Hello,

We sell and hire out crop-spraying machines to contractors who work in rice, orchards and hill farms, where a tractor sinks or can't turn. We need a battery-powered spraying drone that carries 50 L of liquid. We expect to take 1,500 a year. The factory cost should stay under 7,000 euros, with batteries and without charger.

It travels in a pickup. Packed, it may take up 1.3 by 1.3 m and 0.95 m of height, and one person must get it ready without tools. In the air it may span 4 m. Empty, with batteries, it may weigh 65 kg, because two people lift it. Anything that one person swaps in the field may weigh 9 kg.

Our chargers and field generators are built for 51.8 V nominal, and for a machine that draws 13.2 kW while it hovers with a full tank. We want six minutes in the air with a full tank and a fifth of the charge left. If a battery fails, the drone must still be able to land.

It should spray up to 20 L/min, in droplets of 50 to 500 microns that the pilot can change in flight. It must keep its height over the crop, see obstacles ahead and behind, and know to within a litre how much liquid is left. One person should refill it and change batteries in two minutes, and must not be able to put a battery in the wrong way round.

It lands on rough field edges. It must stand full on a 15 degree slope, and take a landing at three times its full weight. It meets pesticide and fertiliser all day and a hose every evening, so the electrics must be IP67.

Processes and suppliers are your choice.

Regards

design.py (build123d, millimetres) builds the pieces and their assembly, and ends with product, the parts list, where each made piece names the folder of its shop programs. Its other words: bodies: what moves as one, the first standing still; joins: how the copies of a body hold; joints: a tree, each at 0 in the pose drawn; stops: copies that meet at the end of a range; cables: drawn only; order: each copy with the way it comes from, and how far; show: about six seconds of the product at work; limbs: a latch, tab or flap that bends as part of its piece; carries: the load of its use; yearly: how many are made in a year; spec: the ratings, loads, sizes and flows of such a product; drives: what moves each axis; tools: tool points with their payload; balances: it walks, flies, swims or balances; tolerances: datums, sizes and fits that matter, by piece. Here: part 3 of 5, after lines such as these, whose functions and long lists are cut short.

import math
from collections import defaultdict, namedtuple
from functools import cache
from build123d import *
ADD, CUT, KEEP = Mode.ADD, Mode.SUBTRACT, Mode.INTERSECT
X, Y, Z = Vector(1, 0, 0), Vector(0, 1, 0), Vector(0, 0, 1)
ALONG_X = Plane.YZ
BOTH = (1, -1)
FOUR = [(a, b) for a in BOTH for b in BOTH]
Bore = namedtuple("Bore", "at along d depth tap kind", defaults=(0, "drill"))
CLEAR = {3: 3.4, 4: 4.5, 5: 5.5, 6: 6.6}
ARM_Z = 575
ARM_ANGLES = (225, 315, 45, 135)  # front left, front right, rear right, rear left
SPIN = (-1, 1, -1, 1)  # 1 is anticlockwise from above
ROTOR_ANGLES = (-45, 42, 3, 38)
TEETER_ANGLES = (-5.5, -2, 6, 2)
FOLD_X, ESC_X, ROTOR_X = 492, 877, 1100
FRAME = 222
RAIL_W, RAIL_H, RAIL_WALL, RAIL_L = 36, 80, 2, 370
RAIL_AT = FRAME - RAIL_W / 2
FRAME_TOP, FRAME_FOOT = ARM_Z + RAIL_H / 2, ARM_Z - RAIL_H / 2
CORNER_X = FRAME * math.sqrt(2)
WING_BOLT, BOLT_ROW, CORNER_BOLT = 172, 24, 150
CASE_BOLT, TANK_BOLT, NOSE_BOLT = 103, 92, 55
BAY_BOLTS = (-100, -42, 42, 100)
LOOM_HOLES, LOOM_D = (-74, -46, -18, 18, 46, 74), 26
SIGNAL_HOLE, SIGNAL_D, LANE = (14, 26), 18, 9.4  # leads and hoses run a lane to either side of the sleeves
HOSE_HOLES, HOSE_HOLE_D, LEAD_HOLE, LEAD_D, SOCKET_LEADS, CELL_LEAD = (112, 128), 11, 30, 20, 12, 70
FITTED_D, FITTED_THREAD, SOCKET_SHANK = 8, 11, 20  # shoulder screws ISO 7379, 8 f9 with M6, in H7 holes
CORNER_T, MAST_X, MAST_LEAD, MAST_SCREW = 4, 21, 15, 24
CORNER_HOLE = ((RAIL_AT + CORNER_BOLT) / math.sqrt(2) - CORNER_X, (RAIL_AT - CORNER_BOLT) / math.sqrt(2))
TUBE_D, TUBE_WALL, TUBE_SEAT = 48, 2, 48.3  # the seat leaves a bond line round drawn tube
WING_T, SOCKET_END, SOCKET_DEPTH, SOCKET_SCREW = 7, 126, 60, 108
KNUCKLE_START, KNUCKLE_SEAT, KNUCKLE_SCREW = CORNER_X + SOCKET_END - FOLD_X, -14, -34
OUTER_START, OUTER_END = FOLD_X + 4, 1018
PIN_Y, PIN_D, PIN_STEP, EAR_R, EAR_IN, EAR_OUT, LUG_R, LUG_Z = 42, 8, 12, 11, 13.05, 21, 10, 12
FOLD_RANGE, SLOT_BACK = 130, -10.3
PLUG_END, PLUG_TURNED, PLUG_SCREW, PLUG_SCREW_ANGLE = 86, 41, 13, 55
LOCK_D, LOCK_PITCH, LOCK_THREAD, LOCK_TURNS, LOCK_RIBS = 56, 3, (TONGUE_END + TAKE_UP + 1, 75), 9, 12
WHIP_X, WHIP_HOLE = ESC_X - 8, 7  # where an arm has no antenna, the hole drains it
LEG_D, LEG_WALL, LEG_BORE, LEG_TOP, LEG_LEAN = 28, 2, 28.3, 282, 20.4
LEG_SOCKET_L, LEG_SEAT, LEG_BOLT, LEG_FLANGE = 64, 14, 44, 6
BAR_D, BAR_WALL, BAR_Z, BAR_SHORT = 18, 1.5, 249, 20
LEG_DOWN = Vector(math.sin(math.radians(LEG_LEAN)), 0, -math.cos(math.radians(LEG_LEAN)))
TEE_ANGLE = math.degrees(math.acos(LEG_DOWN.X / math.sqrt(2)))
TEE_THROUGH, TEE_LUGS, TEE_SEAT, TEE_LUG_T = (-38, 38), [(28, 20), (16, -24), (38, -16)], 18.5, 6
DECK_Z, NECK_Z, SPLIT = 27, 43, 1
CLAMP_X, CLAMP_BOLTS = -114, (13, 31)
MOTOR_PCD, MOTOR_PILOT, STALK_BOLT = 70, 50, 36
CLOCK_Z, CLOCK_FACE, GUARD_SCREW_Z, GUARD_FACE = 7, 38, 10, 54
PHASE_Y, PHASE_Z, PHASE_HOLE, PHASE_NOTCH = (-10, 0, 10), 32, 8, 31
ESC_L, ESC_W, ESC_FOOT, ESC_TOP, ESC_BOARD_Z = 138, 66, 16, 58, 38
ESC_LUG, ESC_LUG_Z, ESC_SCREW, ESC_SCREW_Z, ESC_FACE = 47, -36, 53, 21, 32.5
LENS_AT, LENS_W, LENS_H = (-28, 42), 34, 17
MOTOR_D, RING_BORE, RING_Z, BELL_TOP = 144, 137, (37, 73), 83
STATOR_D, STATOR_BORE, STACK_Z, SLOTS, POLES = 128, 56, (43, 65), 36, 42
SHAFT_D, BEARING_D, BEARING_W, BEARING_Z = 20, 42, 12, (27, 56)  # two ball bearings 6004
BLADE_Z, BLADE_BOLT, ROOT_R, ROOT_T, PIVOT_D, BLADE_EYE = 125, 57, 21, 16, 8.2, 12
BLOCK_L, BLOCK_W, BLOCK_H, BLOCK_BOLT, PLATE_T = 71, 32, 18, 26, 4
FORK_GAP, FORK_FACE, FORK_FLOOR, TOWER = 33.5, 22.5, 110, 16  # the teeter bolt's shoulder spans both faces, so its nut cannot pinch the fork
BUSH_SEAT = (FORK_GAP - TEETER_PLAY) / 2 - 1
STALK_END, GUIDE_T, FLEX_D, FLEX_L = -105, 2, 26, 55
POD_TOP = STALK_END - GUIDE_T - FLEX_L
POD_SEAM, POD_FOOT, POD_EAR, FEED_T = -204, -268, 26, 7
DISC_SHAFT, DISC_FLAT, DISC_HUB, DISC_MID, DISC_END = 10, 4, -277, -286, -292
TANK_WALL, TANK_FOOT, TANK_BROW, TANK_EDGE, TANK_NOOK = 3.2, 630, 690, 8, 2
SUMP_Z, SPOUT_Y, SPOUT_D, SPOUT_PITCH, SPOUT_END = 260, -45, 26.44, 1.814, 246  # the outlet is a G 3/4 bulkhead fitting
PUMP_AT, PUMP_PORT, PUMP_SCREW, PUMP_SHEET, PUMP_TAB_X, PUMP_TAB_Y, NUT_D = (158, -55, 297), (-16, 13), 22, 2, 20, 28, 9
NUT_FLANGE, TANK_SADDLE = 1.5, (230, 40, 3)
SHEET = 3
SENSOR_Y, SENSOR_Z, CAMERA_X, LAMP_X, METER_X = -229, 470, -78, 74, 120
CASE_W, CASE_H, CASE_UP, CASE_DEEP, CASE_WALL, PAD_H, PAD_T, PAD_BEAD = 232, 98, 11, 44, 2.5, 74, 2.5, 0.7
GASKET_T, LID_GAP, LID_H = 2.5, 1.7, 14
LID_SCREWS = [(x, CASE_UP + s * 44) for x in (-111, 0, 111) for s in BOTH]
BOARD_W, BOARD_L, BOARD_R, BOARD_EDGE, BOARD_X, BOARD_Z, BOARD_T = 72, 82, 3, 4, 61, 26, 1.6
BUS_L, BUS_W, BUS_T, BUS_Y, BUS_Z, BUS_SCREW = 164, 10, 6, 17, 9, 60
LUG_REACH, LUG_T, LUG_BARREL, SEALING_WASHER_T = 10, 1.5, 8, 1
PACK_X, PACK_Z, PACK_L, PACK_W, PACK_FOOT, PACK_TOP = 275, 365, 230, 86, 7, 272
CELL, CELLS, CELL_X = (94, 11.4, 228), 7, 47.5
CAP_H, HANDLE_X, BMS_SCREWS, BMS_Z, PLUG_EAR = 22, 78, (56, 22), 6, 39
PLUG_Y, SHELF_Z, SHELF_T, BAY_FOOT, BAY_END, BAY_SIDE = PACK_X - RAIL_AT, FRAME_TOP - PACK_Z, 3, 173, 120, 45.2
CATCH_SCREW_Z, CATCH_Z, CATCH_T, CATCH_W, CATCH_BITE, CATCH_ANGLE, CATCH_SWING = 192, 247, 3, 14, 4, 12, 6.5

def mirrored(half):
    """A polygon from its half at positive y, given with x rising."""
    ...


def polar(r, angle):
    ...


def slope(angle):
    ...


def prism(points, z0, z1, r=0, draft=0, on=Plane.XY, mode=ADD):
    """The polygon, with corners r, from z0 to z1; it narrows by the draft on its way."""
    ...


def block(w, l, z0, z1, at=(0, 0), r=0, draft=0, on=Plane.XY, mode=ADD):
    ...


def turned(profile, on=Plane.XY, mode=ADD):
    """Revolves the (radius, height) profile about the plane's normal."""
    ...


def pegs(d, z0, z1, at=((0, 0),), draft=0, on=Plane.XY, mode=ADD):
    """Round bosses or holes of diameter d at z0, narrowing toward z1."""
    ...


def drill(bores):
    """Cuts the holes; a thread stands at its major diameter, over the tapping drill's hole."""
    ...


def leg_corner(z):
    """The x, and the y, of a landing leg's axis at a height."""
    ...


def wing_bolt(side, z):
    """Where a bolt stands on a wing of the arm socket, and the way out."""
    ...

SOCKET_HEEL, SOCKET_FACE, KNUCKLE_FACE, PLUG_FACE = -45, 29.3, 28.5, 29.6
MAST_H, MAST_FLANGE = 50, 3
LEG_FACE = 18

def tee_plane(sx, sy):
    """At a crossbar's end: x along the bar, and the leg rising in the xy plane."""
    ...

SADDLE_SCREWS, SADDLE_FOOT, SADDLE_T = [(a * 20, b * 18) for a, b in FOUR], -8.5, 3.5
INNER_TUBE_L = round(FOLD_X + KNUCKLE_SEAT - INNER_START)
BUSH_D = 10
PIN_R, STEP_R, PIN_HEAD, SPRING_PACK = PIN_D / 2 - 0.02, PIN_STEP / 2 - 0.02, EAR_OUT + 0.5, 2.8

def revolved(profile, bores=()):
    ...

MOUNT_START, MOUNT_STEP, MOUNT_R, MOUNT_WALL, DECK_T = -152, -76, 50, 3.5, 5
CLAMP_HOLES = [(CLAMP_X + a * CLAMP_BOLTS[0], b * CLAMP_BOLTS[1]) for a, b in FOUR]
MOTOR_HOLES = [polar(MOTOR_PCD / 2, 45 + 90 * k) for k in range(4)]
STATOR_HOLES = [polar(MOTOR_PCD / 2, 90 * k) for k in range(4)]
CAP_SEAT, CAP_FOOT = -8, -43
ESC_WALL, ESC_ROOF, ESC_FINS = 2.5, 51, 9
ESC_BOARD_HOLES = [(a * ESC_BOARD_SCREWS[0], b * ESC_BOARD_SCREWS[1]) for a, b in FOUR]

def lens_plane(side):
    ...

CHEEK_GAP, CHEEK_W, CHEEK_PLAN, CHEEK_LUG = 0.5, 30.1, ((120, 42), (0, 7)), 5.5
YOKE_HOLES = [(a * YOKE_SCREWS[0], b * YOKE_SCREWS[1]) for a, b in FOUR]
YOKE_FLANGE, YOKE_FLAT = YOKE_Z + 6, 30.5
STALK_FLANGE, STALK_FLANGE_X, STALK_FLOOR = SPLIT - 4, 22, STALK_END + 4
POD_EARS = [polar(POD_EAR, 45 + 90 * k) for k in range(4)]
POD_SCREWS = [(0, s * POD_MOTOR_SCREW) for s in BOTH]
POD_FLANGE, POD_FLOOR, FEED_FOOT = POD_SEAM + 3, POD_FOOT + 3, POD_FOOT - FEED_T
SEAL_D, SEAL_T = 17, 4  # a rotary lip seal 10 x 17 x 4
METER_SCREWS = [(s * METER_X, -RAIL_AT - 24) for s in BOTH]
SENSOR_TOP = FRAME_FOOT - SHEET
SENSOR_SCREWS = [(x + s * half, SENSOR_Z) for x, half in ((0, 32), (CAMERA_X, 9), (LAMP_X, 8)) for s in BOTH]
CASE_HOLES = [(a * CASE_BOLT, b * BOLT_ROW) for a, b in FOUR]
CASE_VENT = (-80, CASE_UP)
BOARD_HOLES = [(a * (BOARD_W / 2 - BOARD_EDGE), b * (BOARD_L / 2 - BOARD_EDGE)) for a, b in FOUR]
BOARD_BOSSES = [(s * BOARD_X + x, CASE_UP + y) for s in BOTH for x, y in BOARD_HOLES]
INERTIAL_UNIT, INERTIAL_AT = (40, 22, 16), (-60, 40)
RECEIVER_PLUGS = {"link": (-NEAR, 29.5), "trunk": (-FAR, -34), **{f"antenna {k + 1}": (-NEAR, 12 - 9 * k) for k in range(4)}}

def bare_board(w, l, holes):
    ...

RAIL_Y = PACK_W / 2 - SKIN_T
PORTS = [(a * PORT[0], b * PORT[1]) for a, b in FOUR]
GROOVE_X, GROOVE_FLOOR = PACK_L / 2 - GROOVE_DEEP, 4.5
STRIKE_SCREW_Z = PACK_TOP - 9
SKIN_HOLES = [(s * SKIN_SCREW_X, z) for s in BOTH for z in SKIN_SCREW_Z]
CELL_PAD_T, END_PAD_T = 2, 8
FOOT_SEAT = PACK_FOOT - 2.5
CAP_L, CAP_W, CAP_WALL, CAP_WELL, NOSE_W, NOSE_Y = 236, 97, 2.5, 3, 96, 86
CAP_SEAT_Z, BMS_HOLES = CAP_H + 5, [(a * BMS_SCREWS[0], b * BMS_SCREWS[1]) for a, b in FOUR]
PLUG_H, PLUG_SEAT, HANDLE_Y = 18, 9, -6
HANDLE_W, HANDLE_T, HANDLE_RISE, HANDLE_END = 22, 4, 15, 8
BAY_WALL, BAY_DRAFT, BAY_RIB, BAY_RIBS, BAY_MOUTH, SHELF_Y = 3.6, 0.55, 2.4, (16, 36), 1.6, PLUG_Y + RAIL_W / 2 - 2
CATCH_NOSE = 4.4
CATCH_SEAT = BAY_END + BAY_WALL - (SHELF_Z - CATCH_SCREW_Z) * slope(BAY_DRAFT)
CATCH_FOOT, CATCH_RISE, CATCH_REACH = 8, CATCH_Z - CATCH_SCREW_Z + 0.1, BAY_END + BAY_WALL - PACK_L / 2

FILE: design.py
CATCH_BORES = [Bore((CATCH_T, 0, 0), -X, CLEAR[3], CATCH_T + 1)]


def bay_catch_moulding():
    """A springy arm on the bay's front wall, with its origin at its screw. Its nose hooks into the strike; a thumb pushes its tab out with 6 N to free the pack."""
    tip, low, high = -CATCH_REACH - CATCH_BITE, CATCH_RISE, CATCH_RISE + CATCH_NOSE - 0.2
    barb = low - CATCH_BITE * slope(CATCH_ANGLE)
    side = [(0, -CATCH_FOOT), (CATCH_T, -CATCH_FOOT), (CATCH_T, high + 5), (14, high + 17), (12, high + 19), (0, high + 6),
            (0, high), (-BAY_WALL, high), (tip + 2.5, high - 1.3), (tip, barb + 1.2), (tip, barb), (-CATCH_REACH, low), (0, low)]
    with BuildPart() as piece:
        for s in BOTH:
            prism(side, 0, s * CATCH_W / 2, draft=0.55, on=Plane.XZ)
    return piece.part


def make_bay_catch():
    with BuildPart() as piece:
        add(bay_catch_moulding())
        drill(CATCH_BORES)
    return piece.part


# ======== Bought parts, drawn by their outsides
CAP_HEAD = {3: 5.5, 4: 7, 5: 8.5, 6: 10, 8: 13}
BUTTON_HEAD = {3: 5.7, 4: 7.6, 5: 9.5, 6: 10.5, 8: 14}
PAN_HEAD = {2.9: (5.5, 2.4), 3.5: (6.6, 2.9), 4.2: (8, 3.5)}
LOCK_NUT = {3: (5.5, 2.4, 4), 4: (7, 3.2, 5), 5: (8, 4.7, 6.2), 6: (10, 5.2, 7), 8: (13, 6.8, 9.2)}


def sizes_of(standard):
    return [float(v) for v in standard.split()[1].lstrip("M").split("x")]


def hexagon(flats, z0, z1, mode=ADD):
    prism([polar(flats / math.sqrt(3), 60 * k) for k in range(6)], z0, z1, mode=mode)


@cache
def fastener(standard):
    """A screw, with the face that bears on z = 0, or a lock nut standing on it."""
    kind, (d, *rest) = standard.split()[0], sizes_of(standard)
    with BuildPart() as piece:
        if kind == "ISO10511":
            flats, low, high = LOCK_NUT[d]
            hexagon(flats, 0, low)
            turned([(0, low), (0.47 * flats, low), (0.4 * flats, high), (0, high)])
            pegs(d, 0, high, mode=CUT)
        elif kind == "TAPPING":
            head, high = PAN_HEAD[d]
            turned([(0, -rest[0]), (0.1 * d, -rest[0]), (d / 2, 0.8 * d - rest[0]), (d / 2, 0), (head / 2, 0), (head / 2, 0.58 * high), (0.32 * head, high), (0, high)])
            block(0.9 * d, 0.2 * d, high, 0.4 * high, mode=CUT)
            block(0.2 * d, 0.9 * d, high, 0.4 * high, mode=CUT)
        else:
            shank = [(0, -rest[0]), (0.38 * d, -rest[0]), (d / 2, 0.12 * d - rest[0]), (d / 2, 0)]
            r, high = (CAP_HEAD[d] / 2, d) if kind == "ISO4762" else (BUTTON_HEAD[d] / 2, 0.55 * d)
            head = [(r, 0.9 * high), (0.9 * r, high)] if kind == "ISO4762" else [(r, 0.15 * high), (0.9 * r, 0.4 * high), (0.44 * r, high)]
            turned([*shank, (r, 0), *head, (0, high)])
            hexagon(0.78 * d if kind == "ISO4762" else 0.6 * d, high, 0.45 * high, CUT)
    return piece.part


def ring(inner, outer, z0, z1):
    return revolved([(inner / 2, z0), (outer / 2, z0), (outer / 2, z1), (inner / 2, z1)])


def shoulder_screw(shank):
    r, tip = FITTED_D / 2 - 0.01, -shank - FITTED_THREAD
    with BuildPart() as piece:
        turned([(0, tip), (2.3, tip), (3, tip + 0.7), (3, -shank), (r, -shank), (r, 0), (6.5, 0), (6.5, 5), (6, 5.5), (0, 5.5)])
        hexagon(4, 5.5, 2.2, CUT)
    return piece.part


def flanged_bush(bore, tight):
    """The bore is that of the bush as pressed in."""
    inner, outer = bore / 2, (BUSH_D + tight) / 2
    return revolved([(inner, 1), (7.5, 1), (7.5, 0), (outer, 0), (outer, -9), (inner, -9)])


def grommet(hole, bore, length):
    """Its flange stands on z = 0, and its barb springs out behind the wall."""
    r = hole / 2
    return revolved([(bore / 2, 1), (r + 0.8, 1), (r + 0.8, 0), (r, 0), (r, -length), (r + 0.4, -length), (r - 0.2, -length - 1.2), (bore / 2, -length - 1.2)])


STATOR_LUG = -56


def stator():
    """Laminations with their coils on an aluminium carrier; its three phase leads leave a lug beneath, and end in bullet plugs."""
    low, high = STACK_Z
    with BuildPart() as piece:
        turned([(STATOR_BORE / 2, RING_Z[0]), (41, RING_Z[0]), (41, low), (45, low), (45, high), (STATOR_BORE / 2, high)])
        with PolarLocations(0, SLOTS):
            for r, length, width, height in ((53.5, 15, 7.2, high - low + 9), (54, 19, 3.6, high - low), (STATOR_D / 2 - 1, 1.8, 8.8, high - low)):
                with Locations((r, 0, (low + high) / 2)):
                    Box(length, width, height)
        block(8, 27, DECK_Z + 1.5, low - 3, at=(STATOR_LUG + 4, 0), r=1)
        pegs(CLEAR[4], RING_Z[0], high, STATOR_HOLES, mode=CUT)
    return piece.part


def magnet_ring():
    with BuildPart() as piece:
        add(ring(RING_BORE, MOTOR_D, *RING_Z))
        with PolarLocations(0, POLES), Locations((RING_BORE / 2 - 1.7, 0, sum(STACK_Z) / 2)):
            Box(3.8, 8, STACK_Z[1] - STACK_Z[0])
    return piece.part


ESC_TERMINAL, ESC_SOCKET_Z, BULLET_D, BULLET_L = 50, 28, 5.5, 9


def esc_board():
    """Its transistors bear on the finned roof through a thermal pad. Beneath are a keyed socket for supply and CAN, and three for the
    motor's bullet plugs, which are no thicker than their leads."""
    top = ESC_BOARD_Z + BOARD_T
    with BuildPart() as piece:
        block(124, 50, ESC_BOARD_Z, top, r=4)
        with GridLocations(12, 15, 4, 3), Locations((26, 0, top + 2.3)):
            Box(10, 12, 4.6)
        block(48, 44, top + 4.6, ESC_ROOF, at=(26, 0))
        for x in (-44, -32, -20):
            pegs(10, -14, 14, [(x, top + 4.9)], on=Plane.XZ)
        for s in BOTH:
            block(12, 3, top, top + 4, at=(LENS_AT[0], s * 22))
        block(10, 27, ESC_BOARD_Z, PHASE_Z - 3.5, at=(ESC_TERMINAL - 5, 0))
        pegs(BULLET_D, ESC_TERMINAL, ESC_TERMINAL - BULLET_L, [(y, PHASE_Z) for y in PHASE_Y], on=ALONG_X, mode=CUT)
        prism(mirrored([(-9, 4), (-4, 9.5), (6.5, 9.5)]), ESC_BOARD_Z, ESC_SOCKET_Z, r=2)
        pegs(3.2, ESC_BOARD_Z, top, ESC_BOARD_HOLES, mode=CUT)
    return piece.part


def flexure():
    r = FLEX_D / 2
    return revolved([(0, 0), (r, 0), (r, -5), (r - 1.5, -FLEX_L / 2), (r, 5 - FLEX_L), (r, -FLEX_L), (0, -FLEX_L)],
                    [Bore((0, 0, 0), -Z, 6, 10, 10, "face"), Bore((0, 0, -FLEX_L), Z, 6, 10, 10, "face")])


POD_MOTOR_L = 72


def atomizer_motor():
    return revolved([(5.1, POD_FLOOR), (17.5, POD_FLOOR), (17.5, POD_FLOOR + POD_MOTOR_L), (0, POD_FLOOR + POD_MOTOR_L), (0, POD_FLOOR + 42), (5.1, POD_FLOOR + 42)],
                    [Bore((*p, POD_FLOOR), Z, 3, 7, 7, "face") for p in POD_SCREWS])


def atomizer_shaft():
    with BuildPart() as piece:
        pegs(DISC_SHAFT, DISC_END + 0.3, POD_FLOOR + 41.9)
        block(4, 12, DISC_END, DISC_HUB, at=(DISC_FLAT + 2, 0), mode=CUT)
        drill([Bore((0, 0, DISC_END + 0.3), Z, 4, 12, 12, "face")])
    return piece.part


def whip_antenna():
    r = WHIP_HOLE / 2
    return revolved([(0, 4), (r - 0.4, 4), (r + 0.5, 2.4), (r, 2.4), (r, 0), (5, 0), (5, -16), (4, -22), (3, -96), (0, -97)])


def positioning_antenna():
    return revolved([(0, -10), (3, -10), (3, 0), (11, 0), (10.5, 45), (8, 48), (0, 48)])


RADAR_HOLES = SADDLE_SCREWS + [(x, 0) for x, _ in SENSOR_SCREWS[:2]]


def sealed_unit(w, l, deep, r, holes):
    """Its back lies on z = 0 and it looks along -z."""
    block(w, l, 0, -deep * 0.6, r=r)
    block(w, l, -deep * 0.6, -deep, r=r, draft=8)
    drill([Bore((*p, 0), -Z, 4, 10, 10, "face") for p in holes])


def radar():
    with BuildPart() as piece:
        sealed_unit(92, 58, 28, 6, RADAR_HOLES)
    return piece.part


def camera():
    with BuildPart() as piece:
        sealed_unit(34, 36, 34, 7, [(x - CAMERA_X, 0) for x, _ in SENSOR_SCREWS[2:4]])
        pegs(20, -34, -42, draft=6)
        pegs(13, -42, -40, draft=30, mode=CUT)
    return piece.part


def lamp():
    with BuildPart() as piece:
        sealed_unit(30, 22, 34, 4, [(x - LAMP_X, 0) for x, _ in SENSOR_SCREWS[4:]])
        pegs(13, -34, -38, draft=25)
    return piece.part


METER_FOOT, METER_MOUTH, METER_SEAT = -92, -22, -36


def flow_meter():
    """One inlet below, a shut-off valve with its coil behind it, a turbine, and two push-in outlets that stand free under the nose plate."""
    outlets = [(x - METER_X, -LANE) for x in HOSE_HOLES]
    post = (0, METER_SCREWS[0][1] + RAIL_AT)
    with BuildPart() as piece:
        block(22, 12, 0, -8, at=post, r=3)
        block(12, 8, -8, -46, at=post, r=2)
        block(12, 10, -40, -46, at=(0, -19))
        block(30, 14 + LANE, METER_SEAT, -48, at=(0, -LANE / 2), r=6)
        pegs(14, METER_SEAT, METER_MOUTH - 3, outlets)
        pegs(11, METER_MOUTH - 3, METER_MOUTH, outlets)
        turned([(0, -46), (9, -46), (9, -56), (12, -58), (12, -72), (7, -78), (5, -78), (5, METER_FOOT), (0, METER_FOOT)])
        pegs(22, 0, -28, [(0, -65)], on=Plane.XZ)
        pegs(8.1, METER_MOUTH, METER_SEAT, outlets, mode=CUT)
        pegs(5.5, METER_SEAT, -41, outlets, mode=CUT)
        block(22, 6 + LANE, -39, -45, at=(0, -LANE / 2), mode=CUT)
        pegs(7.5, -41, METER_FOOT, mode=CUT)
        drill([Bore((*post, 0), -Z, 4, 7, 7, "face")])
    return piece.part


PUMP_NIPPLE = -58


def pump_body():
    """Its head's flange lies on x = 0; both ports look forward."""
    ports = [(PUMP_PORT[0], s * PUMP_PORT[1]) for s in BOTH]
    with BuildPart() as piece:
        block(70, 62, 0, -32, r=10, on=ALONG_X)
        pegs(53, -32, -78, on=ALONG_X)
        pegs(10, 30, -PUMP_NIPPLE, ports, on=Plane.XZ)
        pegs(42, -9, -23, on=ALONG_X, mode=CUT)
        pegs(20.2, -23, -66, on=ALONG_X, mode=CUT)
        pegs(7.5, 0, -PUMP_NIPPLE, ports, on=Plane.XZ, mode=CUT)
        drill([Bore((0, s * PUMP_SCREW, 0), -X, 4, 7, 7, "face") for s in BOTH])
    return piece.part


def pump_impeller():
    with BuildPart() as piece:
        turned([(0, -10), (4, -10), (4, -20), (19, -20), (19, -22.9), (10, -22.9), (10, -65.9), (0, -65.9)], ALONG_X)
        for k in range(6):
            block(15, 2, -11, -20, at=(11, 0), on=ALONG_X.rotated((60 * k, 0, 0)))
    return piece.part


STRAINER_Z, TEE_AT, TEE_STUD, SOCKET_TOP = 236, (-142, 226), (114, 130), SUMP_Z - 5.5
SPOUT_SEAL_T, SPOUT_FLANGE = 2, SUMP_Z + TANK_WALL + 1.6


def tank_outlet():
    """It is dropped in through the neck; its back nut squeezes the seal under its flange by a fifth."""
    with BuildPart() as piece:
        turned([(9, SPOUT_END), (SPOUT_D / 2 - 1, SPOUT_END), (SPOUT_D / 2, SPOUT_END + 1), (SPOUT_D / 2, SPOUT_FLANGE), (20, SPOUT_FLANGE), (19, SPOUT_FLANGE + 3), (9, SPOUT_FLANGE + 3)])
        hexagon(17, SPOUT_FLANGE + 3, SPOUT_FLANGE - 6, CUT)
    return piece.part


def outlet_nut():
    with BuildPart() as piece:
        hexagon(36, SUMP_Z, SUMP_Z - 5)
        pegs(SPOUT_D, SUMP_Z, SUMP_Z - 5, mode=CUT)
    return piece.part


def outlet_strainer():
    """Its swivel nut screws onto the tank's outlet; the bowl holds the mesh, and a valve shuts as the bowl is unscrewed."""
    along_y = Plane.XZ
    with BuildPart() as piece:
        pegs(36, SOCKET_TOP, STRAINER_Z - 13, [(0, SPOUT_Y)])
        pegs(24, -SPOUT_Y, 90, [(0, STRAINER_Z)], on=along_y)
        turned([(0, 84), (20, 84), (23, 88), (23, 124), (19, 130), (0, 130)], Plane((0, 0, STRAINER_Z + 10), x_dir=X, z_dir=-Y))
        pegs(SPOUT_D, SOCKET_TOP, SPOUT_END, [(0, SPOUT_Y)], mode=CUT)
        pegs(20, SPOUT_END, STRAINER_Z - 9, [(0, SPOUT_Y)], mode=CUT)
        pegs(18, -SPOUT_Y, 92, [(0, STRAINER_Z)], on=along_y, mode=CUT)
        pegs(40, 89, 125, [(0, STRAINER_Z + 10)], on=along_y, mode=CUT)
        pegs(22, *TEE_STUD, [(0, STRAINER_Z + 7)], on=along_y)
        pegs(16, *TEE_STUD, [(0, STRAINER_Z + 7)], on=along_y, mode=CUT)
    return piece.part


TEE_REACH = 30


def outlet_tee():
    y, z = TEE_AT
    with BuildPart() as piece:
        pegs(16, *TEE_STUD, [(0, STRAINER_Z + 7)], on=Plane.XZ)
        pegs(26, 130, 152, [(0, STRAINER_Z + 7)], on=Plane.XZ)
        pegs(14, -20, 20, [(y, z)], on=ALONG_X)
        pegs(10, -TEE_REACH, TEE_REACH, [(y, z)], on=ALONG_X)
        pegs(12, TEE_STUD[0], 148, [(0, STRAINER_Z + 7)], on=Plane.XZ, mode=CUT)
        pegs(11, z, STRAINER_Z + 7, [(0, y)], mode=CUT)
        pegs(7.5, -TEE_REACH, TEE_REACH, [(y, z)], on=ALONG_X, mode=CUT)
    return piece.part


def well_nut():
    return revolved([(0, -NUT_FLANGE), (8, -NUT_FLANGE), (8, 0), (NUT_D / 2 + 0.04, 0), (NUT_D / 2 + 0.04, 11), (0, 11)], [Bore((0, 0, -NUT_FLANGE), Z, 5, 11, 11, "face")])


LOAD_CELL_D, LOAD_CELL_STUD, LOAD_CELL_TAP, LOAD_CELL_H = 22, 9, 6, TANK_FOOT - TANK_SADDLE[2] - NUT_FLANGE - FRAME_TOP

def load_cell():
    """The hub's stud draws up the well nut and the tank bolt ends in the base, so only the tank's weight crosses the gauged web between them."""
    r, top = LOAD_CELL_D / 2, LOAD_CELL_H
    with BuildPart() as piece:
        turned([(0, 0), (r, 0), (r, top - 4), (5, top - 3.5), (5, top - 3), (0, top - 3)])
        hexagon(13, top - 3, top)
        pegs(5, top, top + LOAD_CELL_STUD)
        pegs(5, 0, LOAD_CELL_TAP, mode=CUT)
    return piece.part


SOCKET_RISE = 4


def radio_receiver():
    with BuildPart() as piece:
        add(bare_board(BOARD_W, BOARD_L, BOARD_HOLES))
        for s in BOTH:
            block(44, 26, BOARD_T, 9, at=(-6, s * 15), r=1)
        for name, at in RECEIVER_PLUGS.items():
            block(5 if "antenna" in name else 10, 5, BOARD_T, BOARD_T + SOCKET_RISE, at=at, r=1)
    return piece.part


def inertial_unit():
    with BuildPart() as piece:
        block(*INERTIAL_UNIT[:2], 0, INERTIAL_UNIT[2], r=2)
    return piece.part


def cable_lug(barrel, core):
    """Its palm lies on z = 0 about the screw, and its barrel is bent down beside the bar."""
    with BuildPart() as piece:
        prism([(-barrel / 2, -LUG_REACH), (barrel / 2, -LUG_REACH), (5, -4), (5, 5), (-5, 5), (-5, -4)], 0, LUG_T, r=1)
        pegs(barrel, LUG_T, -LUG_BARREL, [(0, -LUG_REACH)])
        pegs(core, -0.5, -LUG_BARREL, [(0, -LUG_REACH)], mode=CUT)
        pegs(5.3, 0, LUG_T, mode=CUT)
    return piece.part


CELL_TOP = PACK_FOOT + CELL[2]
TAB_X, TAB_TOP = 24, CELL_TOP + 12


def cell_stack():
    with BuildPart() as piece:
        for k in range(CELLS):
            block(CELL[0], CELL[1] - 0.2, PACK_FOOT, CELL_TOP, at=(0, CELL[1] * (k - CELLS // 2)), r=3)
        block(CELL[0] - 8, CELL[1] * (CELLS - 1), PACK_FOOT, CELL_TOP - 2)
        for s in BOTH:
            block(26, CELL[1] * (CELLS - 1), CELL_TOP, TAB_TOP, at=(s * TAB_X, 0))
    return piece.part


def management_board():
    with BuildPart() as piece:
        add(bare_board(2 * BMS_SCREWS[0] + 10, 2 * BMS_SCREWS[1] + 10, BMS_HOLES))
        with GridLocations(11, 12.5, 9, 3), Locations((0, -6, BOARD_T + 2)):
            Box(10, 11, 4)
        block(50, 8, BOARD_T, BOARD_T + 7, at=(0, BMS_SCREWS[1] + 1))
    return piece.part


BLADE_PINS, SOCKET_H = [(s * SOCKET_LEADS, PLUG_Y) for s in BOTH], PACK_TOP - SHELF_Z - SHELF_T


SHROUD, SHROUD_POCKET = (54, 13, 15), (20, 8)


def battery_plug():
    """The flared mouth of its recess finds the socket's shroud 5.5 mm before the blades touch."""
    with BuildPart() as piece:
        block(62, 20, 0, PLUG_H - 2, at=(0, PLUG_Y), r=3)
        block(62, 20, PLUG_H - 2, PLUG_H, at=(0, PLUG_Y), r=3, draft=30)
        block(2 * PLUG_EAR + 10, 16, PLUG_SEAT - 3, PLUG_SEAT, at=(0, PLUG_Y), r=3)
        pegs(3.2, 0, PLUG_H, [(s * PLUG_EAR, PLUG_Y) for s in BOTH], mode=CUT)
        block(SHROUD[0] + 0.4, SHROUD[1] + 0.4, 0, SHROUD[2] + 0.5, at=(0, PLUG_Y), r=3, mode=CUT)
        block(SHROUD[0] + 4.4, SHROUD[1] + 4.4, 0, 3, at=(0, PLUG_Y), r=5, draft=34, mode=CUT)
        for at in BLADE_PINS:
            block(SHROUD_POCKET[0] - 0.6, SHROUD_POCKET[1] - 0.6, 2.5, PLUG_H - 1, at=at)
            block(16.4, 3.4, 0, 13, at=at, mode=CUT)
    return piece.part


def battery_socket():
    """Its blades lie 3 mm down in pockets that no finger enters."""
    deck, top = SOCKET_H - 0.5, SOCKET_H + SHROUD[2]
    with BuildPart() as piece:
        block(66, 26, 0, deck, at=(0, PLUG_Y), r=3)
        block(2 * BAY_BOLTS[2] + 14, 26, 0, 3, at=(0, PLUG_Y), r=4)
        block(*SHROUD[:2], deck, top - 2, at=(0, PLUG_Y), r=3)
        block(*SHROUD[:2], top - 2, top, at=(0, PLUG_Y), r=3, draft=30)
        for at in BLADE_PINS:
            block(*SHROUD_POCKET, deck, top, at=at, mode=CUT)
            block(16, 3, deck, top - 3, at=at)
        pegs(CLEAR[5], 0, 3, [(s * BAY_BOLTS[2], PLUG_Y) for s in BOTH], mode=CUT)
    return piece.part


def button_panel():
    with BuildPart() as piece:
        block(84, 18, 0, 1, r=4)
        pegs(11, 1, 2, [(-30, 0)], draft=20)
        pegs(4, 1, 1.5, [(x, 0) for x in range(-14, 35, 12)])
    return piece.part


# ======== Assembly, in the order of the line
FASTENERS = {
    "Corner bolt": "ISO4762 M6x100", "Leg bolt": "ISO4762 M5x45", "Tee bolt": "ISO4762 M4x45", "Lug screw": "ISO4762 M4x20",
    "Sensor screw": "ISO4762 M4x12", "Bay bolt": "ISO4762 M5x90", "Frame bolt": "ISO4762 M5x95", "Tank bolt": "ISO4762 M5x85", "Case bolt": "ISO4762 M5x50",
    "Button screw M4x6": "ISO7380 M4x6", "Button screw M4x8": "ISO7380 M4x8", "Guard screw": "ISO7380 M4x12", "Clocking screw": "ISO7380 M4x20",
    "Clamp screw": "ISO4762 M5x22", "Cap screw M5x14": "ISO4762 M5x14", "Motor screw": "ISO4762 M6x14", "Stator screw": "ISO4762 M4x35", "Shaft screw": "ISO4762 M8x16",
    "Block bolt": "ISO4762 M5x35", "Blade bolt": "ISO7380 M8x40", "Flexure screw": "ISO4762 M6x12",
    "Cap screw M3x6": "ISO4762 M3x6", "Cap screw M3x10": "ISO4762 M3x10", "Catch screw": "ISO4762 M3x12", "Button screw M3x6": "ISO7380 M3x6", "Pump bracket screw": "ISO7380 M5x10",
    "Terminal screw": "ISO7380 M5x8", "Hood screw": "ISO7380 M3x8", "Collar screw": "ISO7380 M3x10", "Handle screw": "ISO7380 M4x16",
    "Tapping screw 2.9": "TAPPING 2.9x9.5", "Tapping screw 3.5": "TAPPING 3.5x13", "Tapping screw 4.2": "TAPPING 4.2x16",
    "Lock nut M3": "ISO10511 M3", "Lock nut M4": "ISO10511 M4", "Lock nut M5": "ISO10511 M5", "Lock nut M6": "ISO10511 M6", "Lock nut M8": "ISO10511 M8",
}
PLACES, BODIES = defaultdict(list), defaultdict(list, frame=[])
JOINS, JOINTS, STOPS, DRIVES, LIMBS, CABLES = [], [], [], [], [], []


def numbers(vector):
    return [round(v, 4) for v in Vector(vector)]


def seat(point, out):
    return Plane(point, z_dir=out).location


class Bench:
    """Steps of assembly, given in one frame of reference, for the pieces of one body."""

    def __init__(self, frame=Location(), body="frame", steps=None):
        self.frame, self.body, self.steps = frame, body, [] if steps is None else steps

    def at(self, place, body=None):
        """The same bench, seen from another origin."""
        return Bench(self.frame * place, body or self.body, self.steps)

    def aside(self, place=Location(), body=None):
        """A bench of its own, for a group."""
        return Bench(self.frame * place, body or self.body)

    def point(self, p):
        return numbers((self.frame * Pos(p)).position)

    def way(self, v):
        return numbers(Vector(self.point(Vector(v).normalized())) - self.frame.position)

    def name(self, piece, place, body=None):
        PLACES[piece].append(self.frame * place)
        BODIES[body or self.body].append(f"{piece}-{len(PLACES[piece])}")
        return f"{piece}-{len(PLACES[piece])}"

    def step(self, copies, way, travel):
        self.steps.append({"put": copies, **({"from": self.way(way), "travel": travel} if way else {})})

    def fit(self, piece, place=Location(), way=None, travel=40, body=None):
        copy = self.name(piece, place, body)
        self.step([copy], way, travel)
        return copy

    def fit_all(self, piece, places, way, travel=20, body=None):
        copies = [self.name(piece, place, body) for place in places]
        self.step(copies, way, travel)
        return copies

    def screw(self, piece, points, out, travel=None):
        """Screws or nuts that bear on these points and come from the same side."""
        return self.fit_all(piece, [seat(p, out) for p in points], out, travel or sizes_of(FASTENERS[piece])[-1] + 6)

    def bolt(self, piece, points, out, grip, travel=14):
        nut = f"Lock nut M{sizes_of(FASTENERS[piece])[0]:.0f}"
        return self.screw(piece, points, out) + self.screw(nut, [Vector(p) - Vector(out).normalized() * grip for p in points], -Vector(out), travel)

    def join_group(self, name, other, way, travel):
        self.steps.append({"group": name, "steps": other.steps})
        self.step(["@" + name], way, travel)

    def hinge(self, name, on, at, axis, **more):
        JOINTS.append({"name": name, "type": "hinge", "on": on, "moves": name, "at": self.point(at), "axis": self.way(axis), **more})
        return name


def stop(joint, ends, a, b):
    STOPS.extend({"joint": joint, "at": end, "between": [a, b]} for end in ends)


def raised(points, z):
    return [(*p, z) for p in points]


def tube_screws(bench, piece, x, angles, face):
    for angle in angles:
        out = Vector(0, *polar(1, angle))
        bench.screw(piece, [X * x + out * face], out)


line = Bench()
ARMS = [Rot(0, 0, angle) * Pos(0, 0, ARM_Z) for angle in ARM_ANGLES]


def build_rail(turn, piece, across, down):
    """Inserts and sleeves are bonded in on the bench; the sleeve of the corner bolt pins each insert."""
    rail = line.aside(Rot(0, 0, turn) * Pos(0, -RAIL_AT, ARM_Z))
    section = rail.fit(piece)
    grommet, x = ("Small grommet", CELL_LEAD) if across else ("Power grommet", SOCKET_LEADS)
    JOINS.extend([bush, section, "snap"] for bush in rail.fit_all(grommet, [Pos(s * x, 0, RAIL_H / 2) for s in BOTH], Z))
    bonded = [rail.fit("Rail insert", Rot(0, 90 - 90 * s, 0), X * s, 50) for s in BOTH]
    if across:
        bonded += rail.fit_all("Short sleeve", [Pos(a * x, -RAIL_W / 2, b * BOLT_ROW) * Rot(0, 0, 90) for x in across for a, b in FOUR], -Y, 40)
    bonded += rail.fit_all("Long sleeve", [Pos(s * x, 0, RAIL_H / 2) * Rot(0, 90, 0) for x in (CORNER_BOLT, *down) for s in BOTH], Z, 90)
    JOINS.extend([copy, section, "glue"] for copy in bonded)
    line.join_group(f"rail at {turn}", rail, Z, 90)


RAILS = {0: ("Cross member", [CASE_BOLT], [TANK_BOLT, NOSE_BOLT]), 90: ("Side rail", [], BAY_BOLTS[2:]),
         180: ("Cross member", [CASE_BOLT], [TANK_BOLT]), 270: ("Side rail", [], BAY_BOLTS[2:])}


def build_frame():
    """Cross members and rails are joined round the square by the arm sockets."""
    sockets = []
    build_rail(0, *RAILS[0])
    for k, (arm, turn) in enumerate(zip((ARMS[1], ARMS[2], ARMS[3], ARMS[0]), (90, 180, 270, None))):
        corner = line.at(arm * Pos(CORNER_X, 0, 0))
        sockets.append(corner.fit("Arm socket", way=X, travel=60))
        for side in (-1, 1):
            if side > 0 and turn:
                build_rail(turn, *RAILS[turn])
            corner.screw("Socket bolt", [wing_bolt(side, s * BOLT_ROW)[0] for s in BOTH], wing_bolt(side, 0)[1], 40)
    return [sockets[3], *sockets[:3]]


def build_landing_gear(sockets):
    for k, arm in enumerate(ARMS):
        corner = line.at(arm * Pos(CORNER_X, 0, RAIL_H / 2))
        corner.fit("Mast plate" if k < 2 else "Corner plate", way=Z)
        if k < 2:
            JOINS.append([corner.fit("Mast grommet", Pos(MAST_LEAD, 0, CORNER_T), Z), sockets[k], "snap"])
    for side, turn, arms in (("right", 0, ARMS[1:3]), ("left", 180, ARMS[::3])):
        hoop = line.aside()
        hoop.fit("Landing hoop", Rot(0, 0, turn))
        for arm in arms:
            top = hoop.at(arm * Pos(LEG_TOP, 0, -RAIL_H / 2))
            top.fit("Leg socket", way=-LEG_DOWN, travel=60)
            top.bolt("Leg bolt", [LEG_DOWN * LEG_BOLT + Y * LEG_FACE], Y, 2 * LEG_FACE)
        line.join_group(f"{side} hoop", hoop, -Z, 40)
        for arm in arms:
            line.at(arm * Pos(CORNER_X, 0, RAIL_H / 2)).bolt("Corner bolt", [(CORNER_HOLE[0], s * CORNER_HOLE[1], CORNER_T) for s in BOTH], Z, CORNER_T + RAIL_H + LEG_FLANGE)
    for sy, turn in ((1, 90), (-1, 0)):
        middle = Pos(0, sy * leg_corner(BAR_Z), BAR_Z)
        ends = [(line.at(tee_plane(sx, sy).location), math.copysign(1, tee_plane(sx, sy).z_dir.Y * sy)) for sx in BOTH]
        halves = [end.fit("Tee clamp B" if out > 0 else "Tee clamp A", way=Z * -out) for end, out in ends]
        bar = line.fit("Crossbar", middle, tee_plane(1, sy).z_dir * ends[0][1])
        for end, out in ends:
            halves.append(end.fit("Tee clamp A" if out > 0 else "Tee clamp B", way=Z * out))
            end.bolt("Tee bolt", raised([polar(s, TEE_ANGLE) for s in TEE_THROUGH], out * TEE_SEAT), Z * out, 2 * TEE_SEAT)
            end.bolt("Lug screw", raised(TEE_LUGS, out * TEE_LUG_T), Z * out, 2 * TEE_LUG_T)
        saddle = line.at(middle * Rot(turn, 0, 0))
        halves.append(saddle.fit("Radar saddle", way=Z))
        saddle.fit("Radar", Pos(0, 0, -BAR_D / 2), -Z)
        saddle.screw("Sensor screw", raised(SADDLE_SCREWS, SADDLE_FOOT + SADDLE_T), Z)
        JOINS.extend([half, bar, "clamp"] for half in halves)


CASES = [Plane((0, s * (FRAME + PAD_T), ARM_Z), x_dir=X, z_dir=Y * s).location for s in (-1, 1)]


def build_electronics():
    under = line.at(Pos(0, 0, FRAME_FOOT - SHEET))
    under.fit("Nose plate", way=-Z)
    line.fit("Sensor bracket", way=-Z)
    line.bolt("Frame bolt", [(s * NOSE_BOLT, -RAIL_AT, FRAME_TOP) for s in BOTH], Z, RAIL_H + 2 * SHEET)
    for s in BOTH:
        JOINS.append([line.fit("Lead grommet", seat((s * LEAD_HOLE, -RAIL_AT, SENSOR_TOP - SHEET), -Z), -Z), "Cross member-1", "snap"])
        JOINS.extend([bush, "Cross member-1", "snap"] for bush in under.fit_all("Hose grommet", [seat((s * x, -RAIL_AT - LANE, 0), -Z) for x in HOSE_HOLES], -Z))
    JOINS.append([line.fit("Rear grommet", seat((-LEAD_HOLE, RAIL_AT, FRAME_FOOT), -Z), -Z), "Cross member-2", "snap"])
    for piece, x in (("Radar", 0), ("Camera", CAMERA_X), ("Lamp", LAMP_X)):
        line.fit(piece, Pos(x, SENSOR_Y, SENSOR_Z) * Rot(-90, 0, 0), -Y)
    line.screw("Sensor screw", [(x, SENSOR_Y + SHEET, z) for x, z in SENSOR_SCREWS], Y)
    under.fit_all("Flow meter", [Pos(s * METER_X, -RAIL_AT, 0) for s in BOTH], -Z)
    under.screw("Button screw M4x8", raised(METER_SCREWS, SHEET), Z)
    for case in map(line.at, CASES):
        case.fit("Case pad", Pos(0, 0, -PAD_T), Z)
        case.fit("Electronics case", way=Z, travel=70)
        case.fit_all("Sealing washer", [Pos(*p, CASE_WALL) for p in CASE_HOLES], Z, 50)
        case.bolt("Case bolt", raised(CASE_HOLES, CASE_WALL + SEALING_WASHER_T), Z, SEALING_WASHER_T + CASE_WALL + PAD_T + RAIL_W)
    plugs = line.at(CASES[0]).fit_all("Blanking plug", [Pos(s * x, 0, CASE_WALL) for x in LOOM_HOLES[4:] for s in BOTH], Z, 50)  # the front case has no arm leads
    JOINS.extend([plug, "Case pad-1", "snap"] for plug in plugs)
    for k in (0, 1):
        plate = line.at(ARMS[k] * Pos(CORNER_X + MAST_X, 0, RAIL_H / 2 + CORNER_T))
        mast = plate.aside()
        mast.fit("Antenna mast")
        mast.fit("Positioning antenna", Pos(0, 0, MAST_H), Z)
        mast.screw("Lock nut M6", [(0, 0, MAST_H - 2.5)], -Z, 60)
        plate.join_group(f"mast {k + 1}", mast, Z, 20)
        plate.screw("Button screw M4x8", [(0, s * MAST_SCREW, MAST_FLANGE) for s in BOTH], Z)


def close_cases():
    """Once all leads are drawn in: first their lugs, then the boards, which are plugged from the open side, then the lids."""
    rear, palm = line.at(CASES[1]), BUS_Z + BUS_T
    for turn in (0, 180):
        bar = rear.at(Rot(0, 0, turn) * Pos(0, BUS_Y, palm))
        bar.fit("Bus bar", Pos(0, 0, -BUS_T / 2), Z)
        bar.screw("Tapping screw 3.5", [(s * BUS_SCREW, 0, 0) for s in BOTH], Z, 40)
        for x in LOOM_HOLES:
            bar.fit("Battery lug" if abs(x) == LOOM_HOLES[4] else "Arm lug", Pos(x, 0, 0), Z)
        bar.fit("Feed lug", Pos(0, 0, LUG_T) * Rot(0, 180, 0), Z)
        bar.screw("Terminal screw", [(x, 0, LUG_T) for x in (0, *LOOM_HOLES)], Z, 40)
    JOINS.append([rear.fit("Inertial unit", Pos(*INERTIAL_AT, CASE_WALL), Z, 50), "Electronics case-2", "glue"])
    for case, boards in zip(map(line.at, CASES), (("Radio receiver", "Payload board"), ("Flight board", "Power board"))):
        for board, s in zip(boards, (-1, 1)):
            case.fit(board, Pos(s * BOARD_X, CASE_UP, BOARD_Z), Z)
        case.screw("Tapping screw 2.9", raised(BOARD_BOSSES, BOARD_Z + BOARD_T), Z, 30)
        case.fit("Case gasket", Pos(0, 0, CASE_DEEP - (GASKET_T - LID_GAP) / 2), Z)
        top = case.at(Pos(0, 0, CASE_DEEP + LID_GAP))
        lid = top.fit("Case lid", way=Z)
        JOINS.append([top.fit("Case vent", Pos(*CASE_VENT, LID_H), Z), lid, "snap"])
        top.screw("Tapping screw 3.5", raised(LID_SCREWS, CASE_WALL), Z)


PACKS = [Rot(0, 0, turn) * Pos(0, -PACK_X, PACK_Z) for turn in (90, -90)]


def build_bay(k):
    """The catch goes on the end that looks forward."""
    place = line.at(PACKS[k])
    bay = place.aside()
    body = bay.fit("Battery bay")
    end = bay.at(Rot(0, 0, 180 - 180 * k) * Pos(CATCH_SEAT, 0, CATCH_SCREW_Z) * Rot(0, BAY_DRAFT, 0))
    catch = end.fit("Bay catch", way=X)
    end.bolt("Catch screw", [(CATCH_T, 0, 0)], X, CATCH_T + 2 * (CATCH_SEAT - BAY_END) - BAY_WALL)
    LIMBS.append({"name": f"catch {k + 1}", "of": catch, "box": [[-20, -CATCH_W, CATCH_FOOT], [20, CATCH_W, 90]],
                  "at": end.point((CATCH_T / 2, 0, CATCH_FOOT)), "axis": end.way(Y), "range": [0, CATCH_SWING]})
    place.join_group(f"bay {k + 1}", bay, Z, 100)
    place.fit("Battery socket", Pos(0, 0, SHELF_Z + SHELF_T), Z)
    place.bolt("Bay bolt", [(s * BAY_BOLTS[3], PLUG_Y, SHELF_Z + SHELF_T) for s in BOTH], Z, SHELF_T + RAIL_H)
    place.bolt("Frame bolt", [(s * BAY_BOLTS[2], PLUG_Y, SHELF_Z + SHELF_T + 3) for s in BOTH], Z, SHELF_T + RAIL_H + 3)
    return body


def build_battery(k, bay):
    name = f"battery {k + 1}"
    pack = line.aside(PACKS[k], name)
    pack.fit("Battery foot")
    cells = pack.fit_all("Cell stack", [Pos(s * CELL_X, 0, 0) for s in BOTH], Z)
    for turn, stack in zip((0, 180), cells):
        end = pack.at(Rot(0, 0, turn))
        JOINS.append([end.fit("End pad", Pos(GROOVE_X - GROOVE_FLOOR - END_PAD_T + 0.5, 0, (PACK_FOOT + CELL_TOP) / 2) * ALONG_X.location, X), stack, "glue"])
        end.fit("Battery end", way=X)
    pack.screw("Tapping screw 4.2", raised(PORTS, FOOT_SEAT), -Z)
    for turn in (0, 180):
        side = pack.at(Rot(0, 0, turn))
        pad = side.fit("Cell pad", Pos(0, CELL_PAD_T - RAIL_Y, (PACK_FOOT + CELL_TOP) / 2) * Rot(90, 0, 0), -Y)
        JOINS.extend([pad, other, "glue"] for other in (*cells, side.fit("Battery side", Pos(0, -RAIL_Y, 0) * Rot(90, 0, 0), -Y)))
        side.screw("Button screw M3x6", [(x, -PACK_W / 2, z) for x, z in SKIN_HOLES], -Y)
        side.fit("Catch strike", Pos(GROOVE_X, 0, STRIKE_SCREW_Z) * ALONG_X.location, X)
        side.screw("Cap screw M3x10", [(GROOVE_X + 4, 0, STRIKE_SCREW_Z)], X)
    top = pack.aside(Pos(0, 0, PACK_TOP))
    cap = top.fit("Battery cap")
    top.fit("Battery handle", Pos(0, HANDLE_Y, CAP_SEAT_Z), Z)
    top.bolt("Handle screw", [(s * HANDLE_X, HANDLE_Y, CAP_SEAT_Z + HANDLE_END) for s in BOTH], Z, HANDLE_END + CAP_WALL, 30)
    JOINS.append([top.fit("Button panel", Pos(0, 17, CAP_H), Z), cap, "glue"])
    top.fit("Battery plug", way=-Z)
    top.screw("Tapping screw 2.9", [(s * PLUG_EAR, PLUG_Y, PLUG_SEAT - 3) for s in BOTH], -Z)
    top.fit("Management board", Pos(0, 0, BMS_Z), -Z)
    top.screw("Tapping screw 2.9", raised(BMS_HOLES, BMS_Z), -Z)
    pack.join_group(f"battery cap {k + 1}", top, Z, 20)
    pack.screw("Tapping screw 4.2", raised(PORTS, PACK_TOP + CAP_WELL), Z, 35)
    line.join_group(name, pack, Z, 300)
    JOINTS.append({"name": name, "type": "slide", "on": "frame", "moves": name, "at": pack.point((0, 0, PACK_TOP)), "axis": [0, 0, 1], "range": [0, PACK_TOP], "comes_out": True,
                   "after": {f"catch {k + 1}": CATCH_SWING}, "holds_by": "hand"})
    stop(name, [0], cap, bay)


def build_motor(tip, k):
    """The rotor goes down over the stator; a washer under the lower bearing takes the lift."""
    rotor = tip.hinge(f"rotor {k + 1}", tip.body, (0, 0, BELL_TOP), Z)
    motor, turning = tip.aside(), Rot(0, 0, ROTOR_ANGLES[k] - ARM_ANGLES[k])
    base = motor.fit("Motor base")
    for z, way in zip(BEARING_Z, (-Z, Z)):
        if way is Z:
            motor.fit("Bearing spacer", Pos(0, 0, BEARING_Z[0] + BEARING_W), Z, body=rotor)
        races = [motor.name("Bearing outer ring", Pos(0, 0, z)), motor.name("Bearing inner ring", Pos(0, 0, z), rotor)]
        motor.step(races, way, 20)
        JOINS.extend([races[0], base, kind] for kind in ("press", "glue"))
    coils = motor.fit("Stator", way=Z)
    motor.screw("Stator screw", raised(STATOR_HOLES, STACK_Z[1]), Z)
    top = motor.aside(turning, rotor)
    bell = top.fit("Motor bell")
    JOINS.append([top.fit("Motor shaft", way=Z, travel=60), bell, "press"])
    magnets = top.fit("Magnet ring", way=-Z, travel=50)
    JOINS.append([magnets, bell, "glue"])
    yoke = top.fit("Prop yoke", way=Z)
    top.screw("Cap screw M5x14", raised(YOKE_HOLES, YOKE_FLANGE), Z)
    motor.join_group(f"bell {k + 1}", top, Z, 50)
    under = motor.at(Pos(0, 0, BEARING_Z[0]), rotor)
    under.fit("Shaft washer", Pos(0, 0, -2), -Z)
    under.screw("Shaft screw", [(0, 0, -2)], -Z)
    tip.join_group(f"motor {k + 1}", motor, Z, 30)
    tip.screw("Motor screw", raised(MOTOR_HOLES, DECK_Z - DECK_T), -Z, 30)
    DRIVES.append({"joint": rotor, "by": [coils, magnets], "rated": 18, "peak": 35, "speed": 2300 * 6})
    return yoke


def build_atomizer(tip, k):
    name = tip.hinge(f"atomizer {k + 1}", tip.body, (0, 0, DISC_MID), Z)
    stalk = tip.aside()
    stalk.fit("Atomizer stalk")
    stalk.fit("Hose guide", Pos(0, 0, STALK_END - GUIDE_T), -Z)
    stalk.fit("Flexure", Pos(0, 0, STALK_END - GUIDE_T), -Z)
    stalk.screw("Flexure screw", [(0, 0, STALK_FLOOR)], Z, 115)
    tip.join_group(f"stalk {k + 1}", stalk, -Z, 20)
    tip.screw("Cap screw M5x14", [(0, s * STALK_BOLT, STALK_FLANGE) for s in BOTH], -Z)
    tip.fit("Tip guard", way=-Z, travel=200)
    for s in BOTH:
        tip.screw("Guard screw", [(12, s * GUARD_FACE, GUARD_SCREW_Z)], Y * s, 25)
    tip.fit("Atomizer cap", way=-Z)
    tip.screw("Flexure screw", [(0, 0, POD_TOP - 3.5)], -Z, 55)
    pod = tip.aside()
    pod.fit("Atomizer body")
    drive = [pod.name("Atomizer motor", Location()), pod.name("Atomizer shaft", Location(), name)]
    pod.step(drive, Z, 95)
    feed = pod.aside()
    JOINS.append([feed.fit("Feed plate"), feed.fit("Shaft seal", Pos(0, 0, POD_FOOT - SEAL_T), Z), "press"])
    pod.join_group(f"feed {k + 1}", feed, -Z, 30)
    pod.screw("Cap screw M3x10", raised(POD_SCREWS, POD_FOOT - 3), -Z)
    discs = pod.at(Location(), name)
    discs.fit("Upper disc", way=-Z)
    discs.fit("Lower disc", way=-Z)
    discs.fit("Disc washer", Pos(0, 0, DISC_END - 1), -Z)
    discs.screw("Button screw M4x8", [(0, 0, DISC_END - 1)], -Z)
    tip.join_group(f"pod {k + 1}", pod, -Z, 20)
    for ear in POD_EARS:
        tip.steps.append({"put": [tip.name("Cap screw M3x10", Pos(*ear, POD_FLANGE))], "path": [[0, 0, 14], numbers(Vector(tip.way(ear)) * 150)]})
    # The pumps meter 5 L/min at most to a head; that takes 0.18 N m at the teeth at 12000 rpm.
    DRIVES.append({"joint": name, "by": drive, "rated": 0.2, "peak": 0.35, "speed": 12000 * 6})


def build_controller(arm, k, tube):
    """It goes on after the motor: the phases and the arm's loom are plugged in from below while its top is in the hand."""
    esc = arm.at(Pos(ESC_X, 0, 0))
    for s in BOTH:
        JOINS.append([esc.fit("ESC cheek", Plane(x_dir=X * -s, origin=(0, 0, 0), z_dir=Y * s).location, Y * s), tube, "clamp"])
    esc.bolt("Lug screw", [(s * ESC_LUG, -CHEEK_LUG, ESC_LUG_Z) for s in BOTH], -Y, 2 * CHEEK_LUG)
    top = esc.aside()
    case = top.fit("ESC case")
    for s in BOTH:
        JOINS.append([top.fit("Lamp lens", lens_plane(s).location * Pos(0, 0, -0.5), Y * s), case, "glue"])
    top.fit("ESC board", way=-Z)
    top.screw("Cap screw M3x6", raised(ESC_BOARD_HOLES, ESC_BOARD_Z), -Z, 30)
    esc.join_group(f"controller {k + 1}", top, Z, 30)
    for s in BOTH:
        esc.screw("Tapping screw 3.5", [(a * ESC_SCREW, s * ESC_FACE, ESC_SCREW_Z) for a in BOTH], Y * s)


FOLDED = {}
BLADE_STOP = round(90 + math.degrees(math.atan((BLADE_BOLT - ROOT_R - BLOCK_L / 2) / (BLOCK_W / 2))), 1)
TEETER_STOP = round(math.degrees(math.acos((BLOCK_H / 2 + PLATE_T) / math.hypot(TOWER, BLADE_Z - FORK_FLOOR)) - math.atan2(TOWER, BLADE_Z - FORK_FLOOR)), 1)


def build_arm(k, socket):
    name, lock = f"arm {k + 1}", f"sleeve {k + 1}"
    root = line.at(ARMS[k])
    fold = root.at(Pos(FOLD_X, 0, 0))
    inner = root.fit("Inner tube", Pos(FOLD_X + KNUCKLE_SEAT - INNER_TUBE_L, 0, 0), X, 70)
    fixed = fold.fit("Fixed knuckle", way=X, travel=50)
    tube_screws(root, "Button screw M4x8", CORNER_X + SOCKET_SCREW, (0, 180), SOCKET_FACE)
    tube_screws(fold, "Button screw M4x6", KNUCKLE_SCREW, (90, 270), KNUCKLE_FACE)
    arm = root.aside(body=name)
    knuckle, tip = arm.at(Pos(FOLD_X, 0, 0)), arm.at(Pos(ROTOR_X, 0, 0))
    moving = knuckle.fit("Moving knuckle")
    for s in BOTH:
        JOINS.append([knuckle.fit("Fold bush", seat((0, PIN_Y, s * LUG_Z), Z * s), Z * s), moving, "press"])
    outer = arm.fit("Outer tube", Pos(OUTER_START, 0, 0), X, 90)
    JOINS.extend([[inner, socket, "glue"], [inner, fixed, "glue"], [outer, moving, "glue"]])
    tube_screws(knuckle, "Button screw M4x8", PLUG_SCREW, (PLUG_SCREW_ANGLE, -PLUG_SCREW_ANGLE), PLUG_FACE)
    sleeve = knuckle.fit("Lock sleeve", way=X, travel=520, body=lock)
    if k % 2 == 0:
        JOINS.append([arm.fit("Whip antenna", Pos(WHIP_X, 0, -TUBE_D / 2), -Z), outer, "snap"])
    mount = tip.fit("Motor mount", way=Z)
    JOINS.append([mount, outer, "clamp"])
    JOINS.extend([bush, mount, "snap"] for bush in tip.fit_all("Phase grommet", [seat((MOUNT_STEP - 0.45, y, PHASE_Z), X) for y in PHASE_Y], X, 8))
    JOINS.append([tip.fit("Mount cap", way=-Z), outer, "clamp"])
    tip.screw("Clamp screw", raised(CLAMP_HOLES, CAP_SEAT), -Z, 60)
    for s in BOTH:
        tip.screw("Clocking screw", [(CLAMP_X, s * CLOCK_FACE, CLOCK_Z)], Y * s)
    yoke = build_motor(tip, k)
    build_atomizer(tip, k)
    build_controller(arm, k, outer)
    root.join_group(name, arm, X, 50)
    pin = fold.at(Pos(0, PIN_Y, 0))
    pin.fit("Fold pin", way=Z, travel=70)
    pin.fit("Disc spring", Pos(0, 0, -EAR_OUT - SPRING_PACK), -Z, 20)
    pin.screw("Lock nut M8", [(0, 0, -EAR_OUT - SPRING_PACK)], -Z)
    JOINTS.append({"name": lock, "type": "screw", "on": name, "moves": lock, "at": fold.point((0, 0, 0)), "axis": fold.way(X), "pitch": LOCK_PITCH,
                   "range": [0, 360 * (PLUG_END - LOCK_THREAD[0] + 3) / LOCK_PITCH], "comes_out": True, "holds_by": [sleeve, fixed]})
    across = (ARM_ANGLES[k] - ROTOR_ANGLES[k] + 180) % 180 - 90
    inward = 90 * math.copysign(1, math.sin(math.radians(ROTOR_ANGLES[k] + across - ARM_ANGLES[k])))
    FOLDED[name] = {lock: 360 * LOCK_TURNS, f"rotor {k + 1}": across, f"teeter {k + 1}": -TEETER_ANGLES[k], f"blade {k + 1}a": inward, f"blade {k + 1}b": -inward}
    fold.hinge(name, "frame", (0, PIN_Y, 0), Z, range=[0, FOLD_RANGE], after=FOLDED[name], holds_by=[sleeve, fixed])
    stop(name, [0, FOLD_RANGE], moving, fixed)
    return yoke


def build_propeller(k, yoke):
    name, gap = f"teeter {k + 1}", BLOCK_H / 2
    fork = line.at(ARMS[k] * Pos(ROTOR_X, 0, BLADE_Z) * Rot(0, 0, ROTOR_ANGLES[k] - ARM_ANGLES[k]), f"rotor {k + 1}")
    hub = fork.aside(Rot(0, -TEETER_ANGLES[k], 0), name)
    plate = hub.fit("Clamp plate", Pos(0, 0, -gap - PLATE_T))
    middle = hub.fit("Teeter block", way=Z)
    bushes = [hub.fit("Teeter bush", seat((0, s * BUSH_SEAT, 0), Y * s), Y * s) for s in BOTH]
    JOINS.extend([bush, middle, "press"] for bush in bushes)
    for letter, turn in zip("ab", (0, 180)):
        root, blade = hub.at(Rot(0, 0, turn) * Pos(BLADE_BOLT, 0, 0)), f"blade {k + 1}{letter}"
        washer = root.fit("Blade washer", Pos(0, 0, -gap), Z)
        copy = root.fit("Blade CCW" if SPIN[k] > 0 else "Blade CW", way=Z, body=blade)
        JOINS.append([root.fit("Blade bush", way=Z, travel=20, body=blade), copy, "press"])
        root.fit("Blade washer", Pos(0, 0, ROOT_T / 2), Z)
        root.hinge(blade, name, (0, 0, 0), Z, range=[-BLADE_STOP, BLADE_STOP], holds_by=[washer, copy])
        stop(blade, [-BLADE_STOP, BLADE_STOP], copy, middle)
    hub.fit("Clamp plate", Pos(0, 0, gap), Z)
    for piece, x in (("Block bolt", BLOCK_BOLT), ("Blade bolt", BLADE_BOLT)):
        hub.bolt(piece, [(s * x, 0, gap + PLATE_T) for s in BOTH], Z, BLOCK_H + 2 * PLATE_T)
    fork.join_group(f"propeller {k + 1}", hub, Z, 40)
    fork.screw("Teeter bolt", [(0, -FORK_FACE, 0)], -Y, 65)
    fork.screw("Lock nut M6", [(0, FORK_FACE, 0)], Y, 14)
    ends = [round(s * TEETER_STOP - TEETER_ANGLES[k], 1) for s in (-1, 1)]
    fork.hinge(name, fork.body, (0, 0, 0), -Y, range=ends, holds_by="load")
    stop(name, ends, plate, yoke)


PUMPS = [Pos(s * PUMP_AT[0], *PUMP_AT[1:]) * Rot(0, 90 - 90 * s, 0) for s in BOTH]
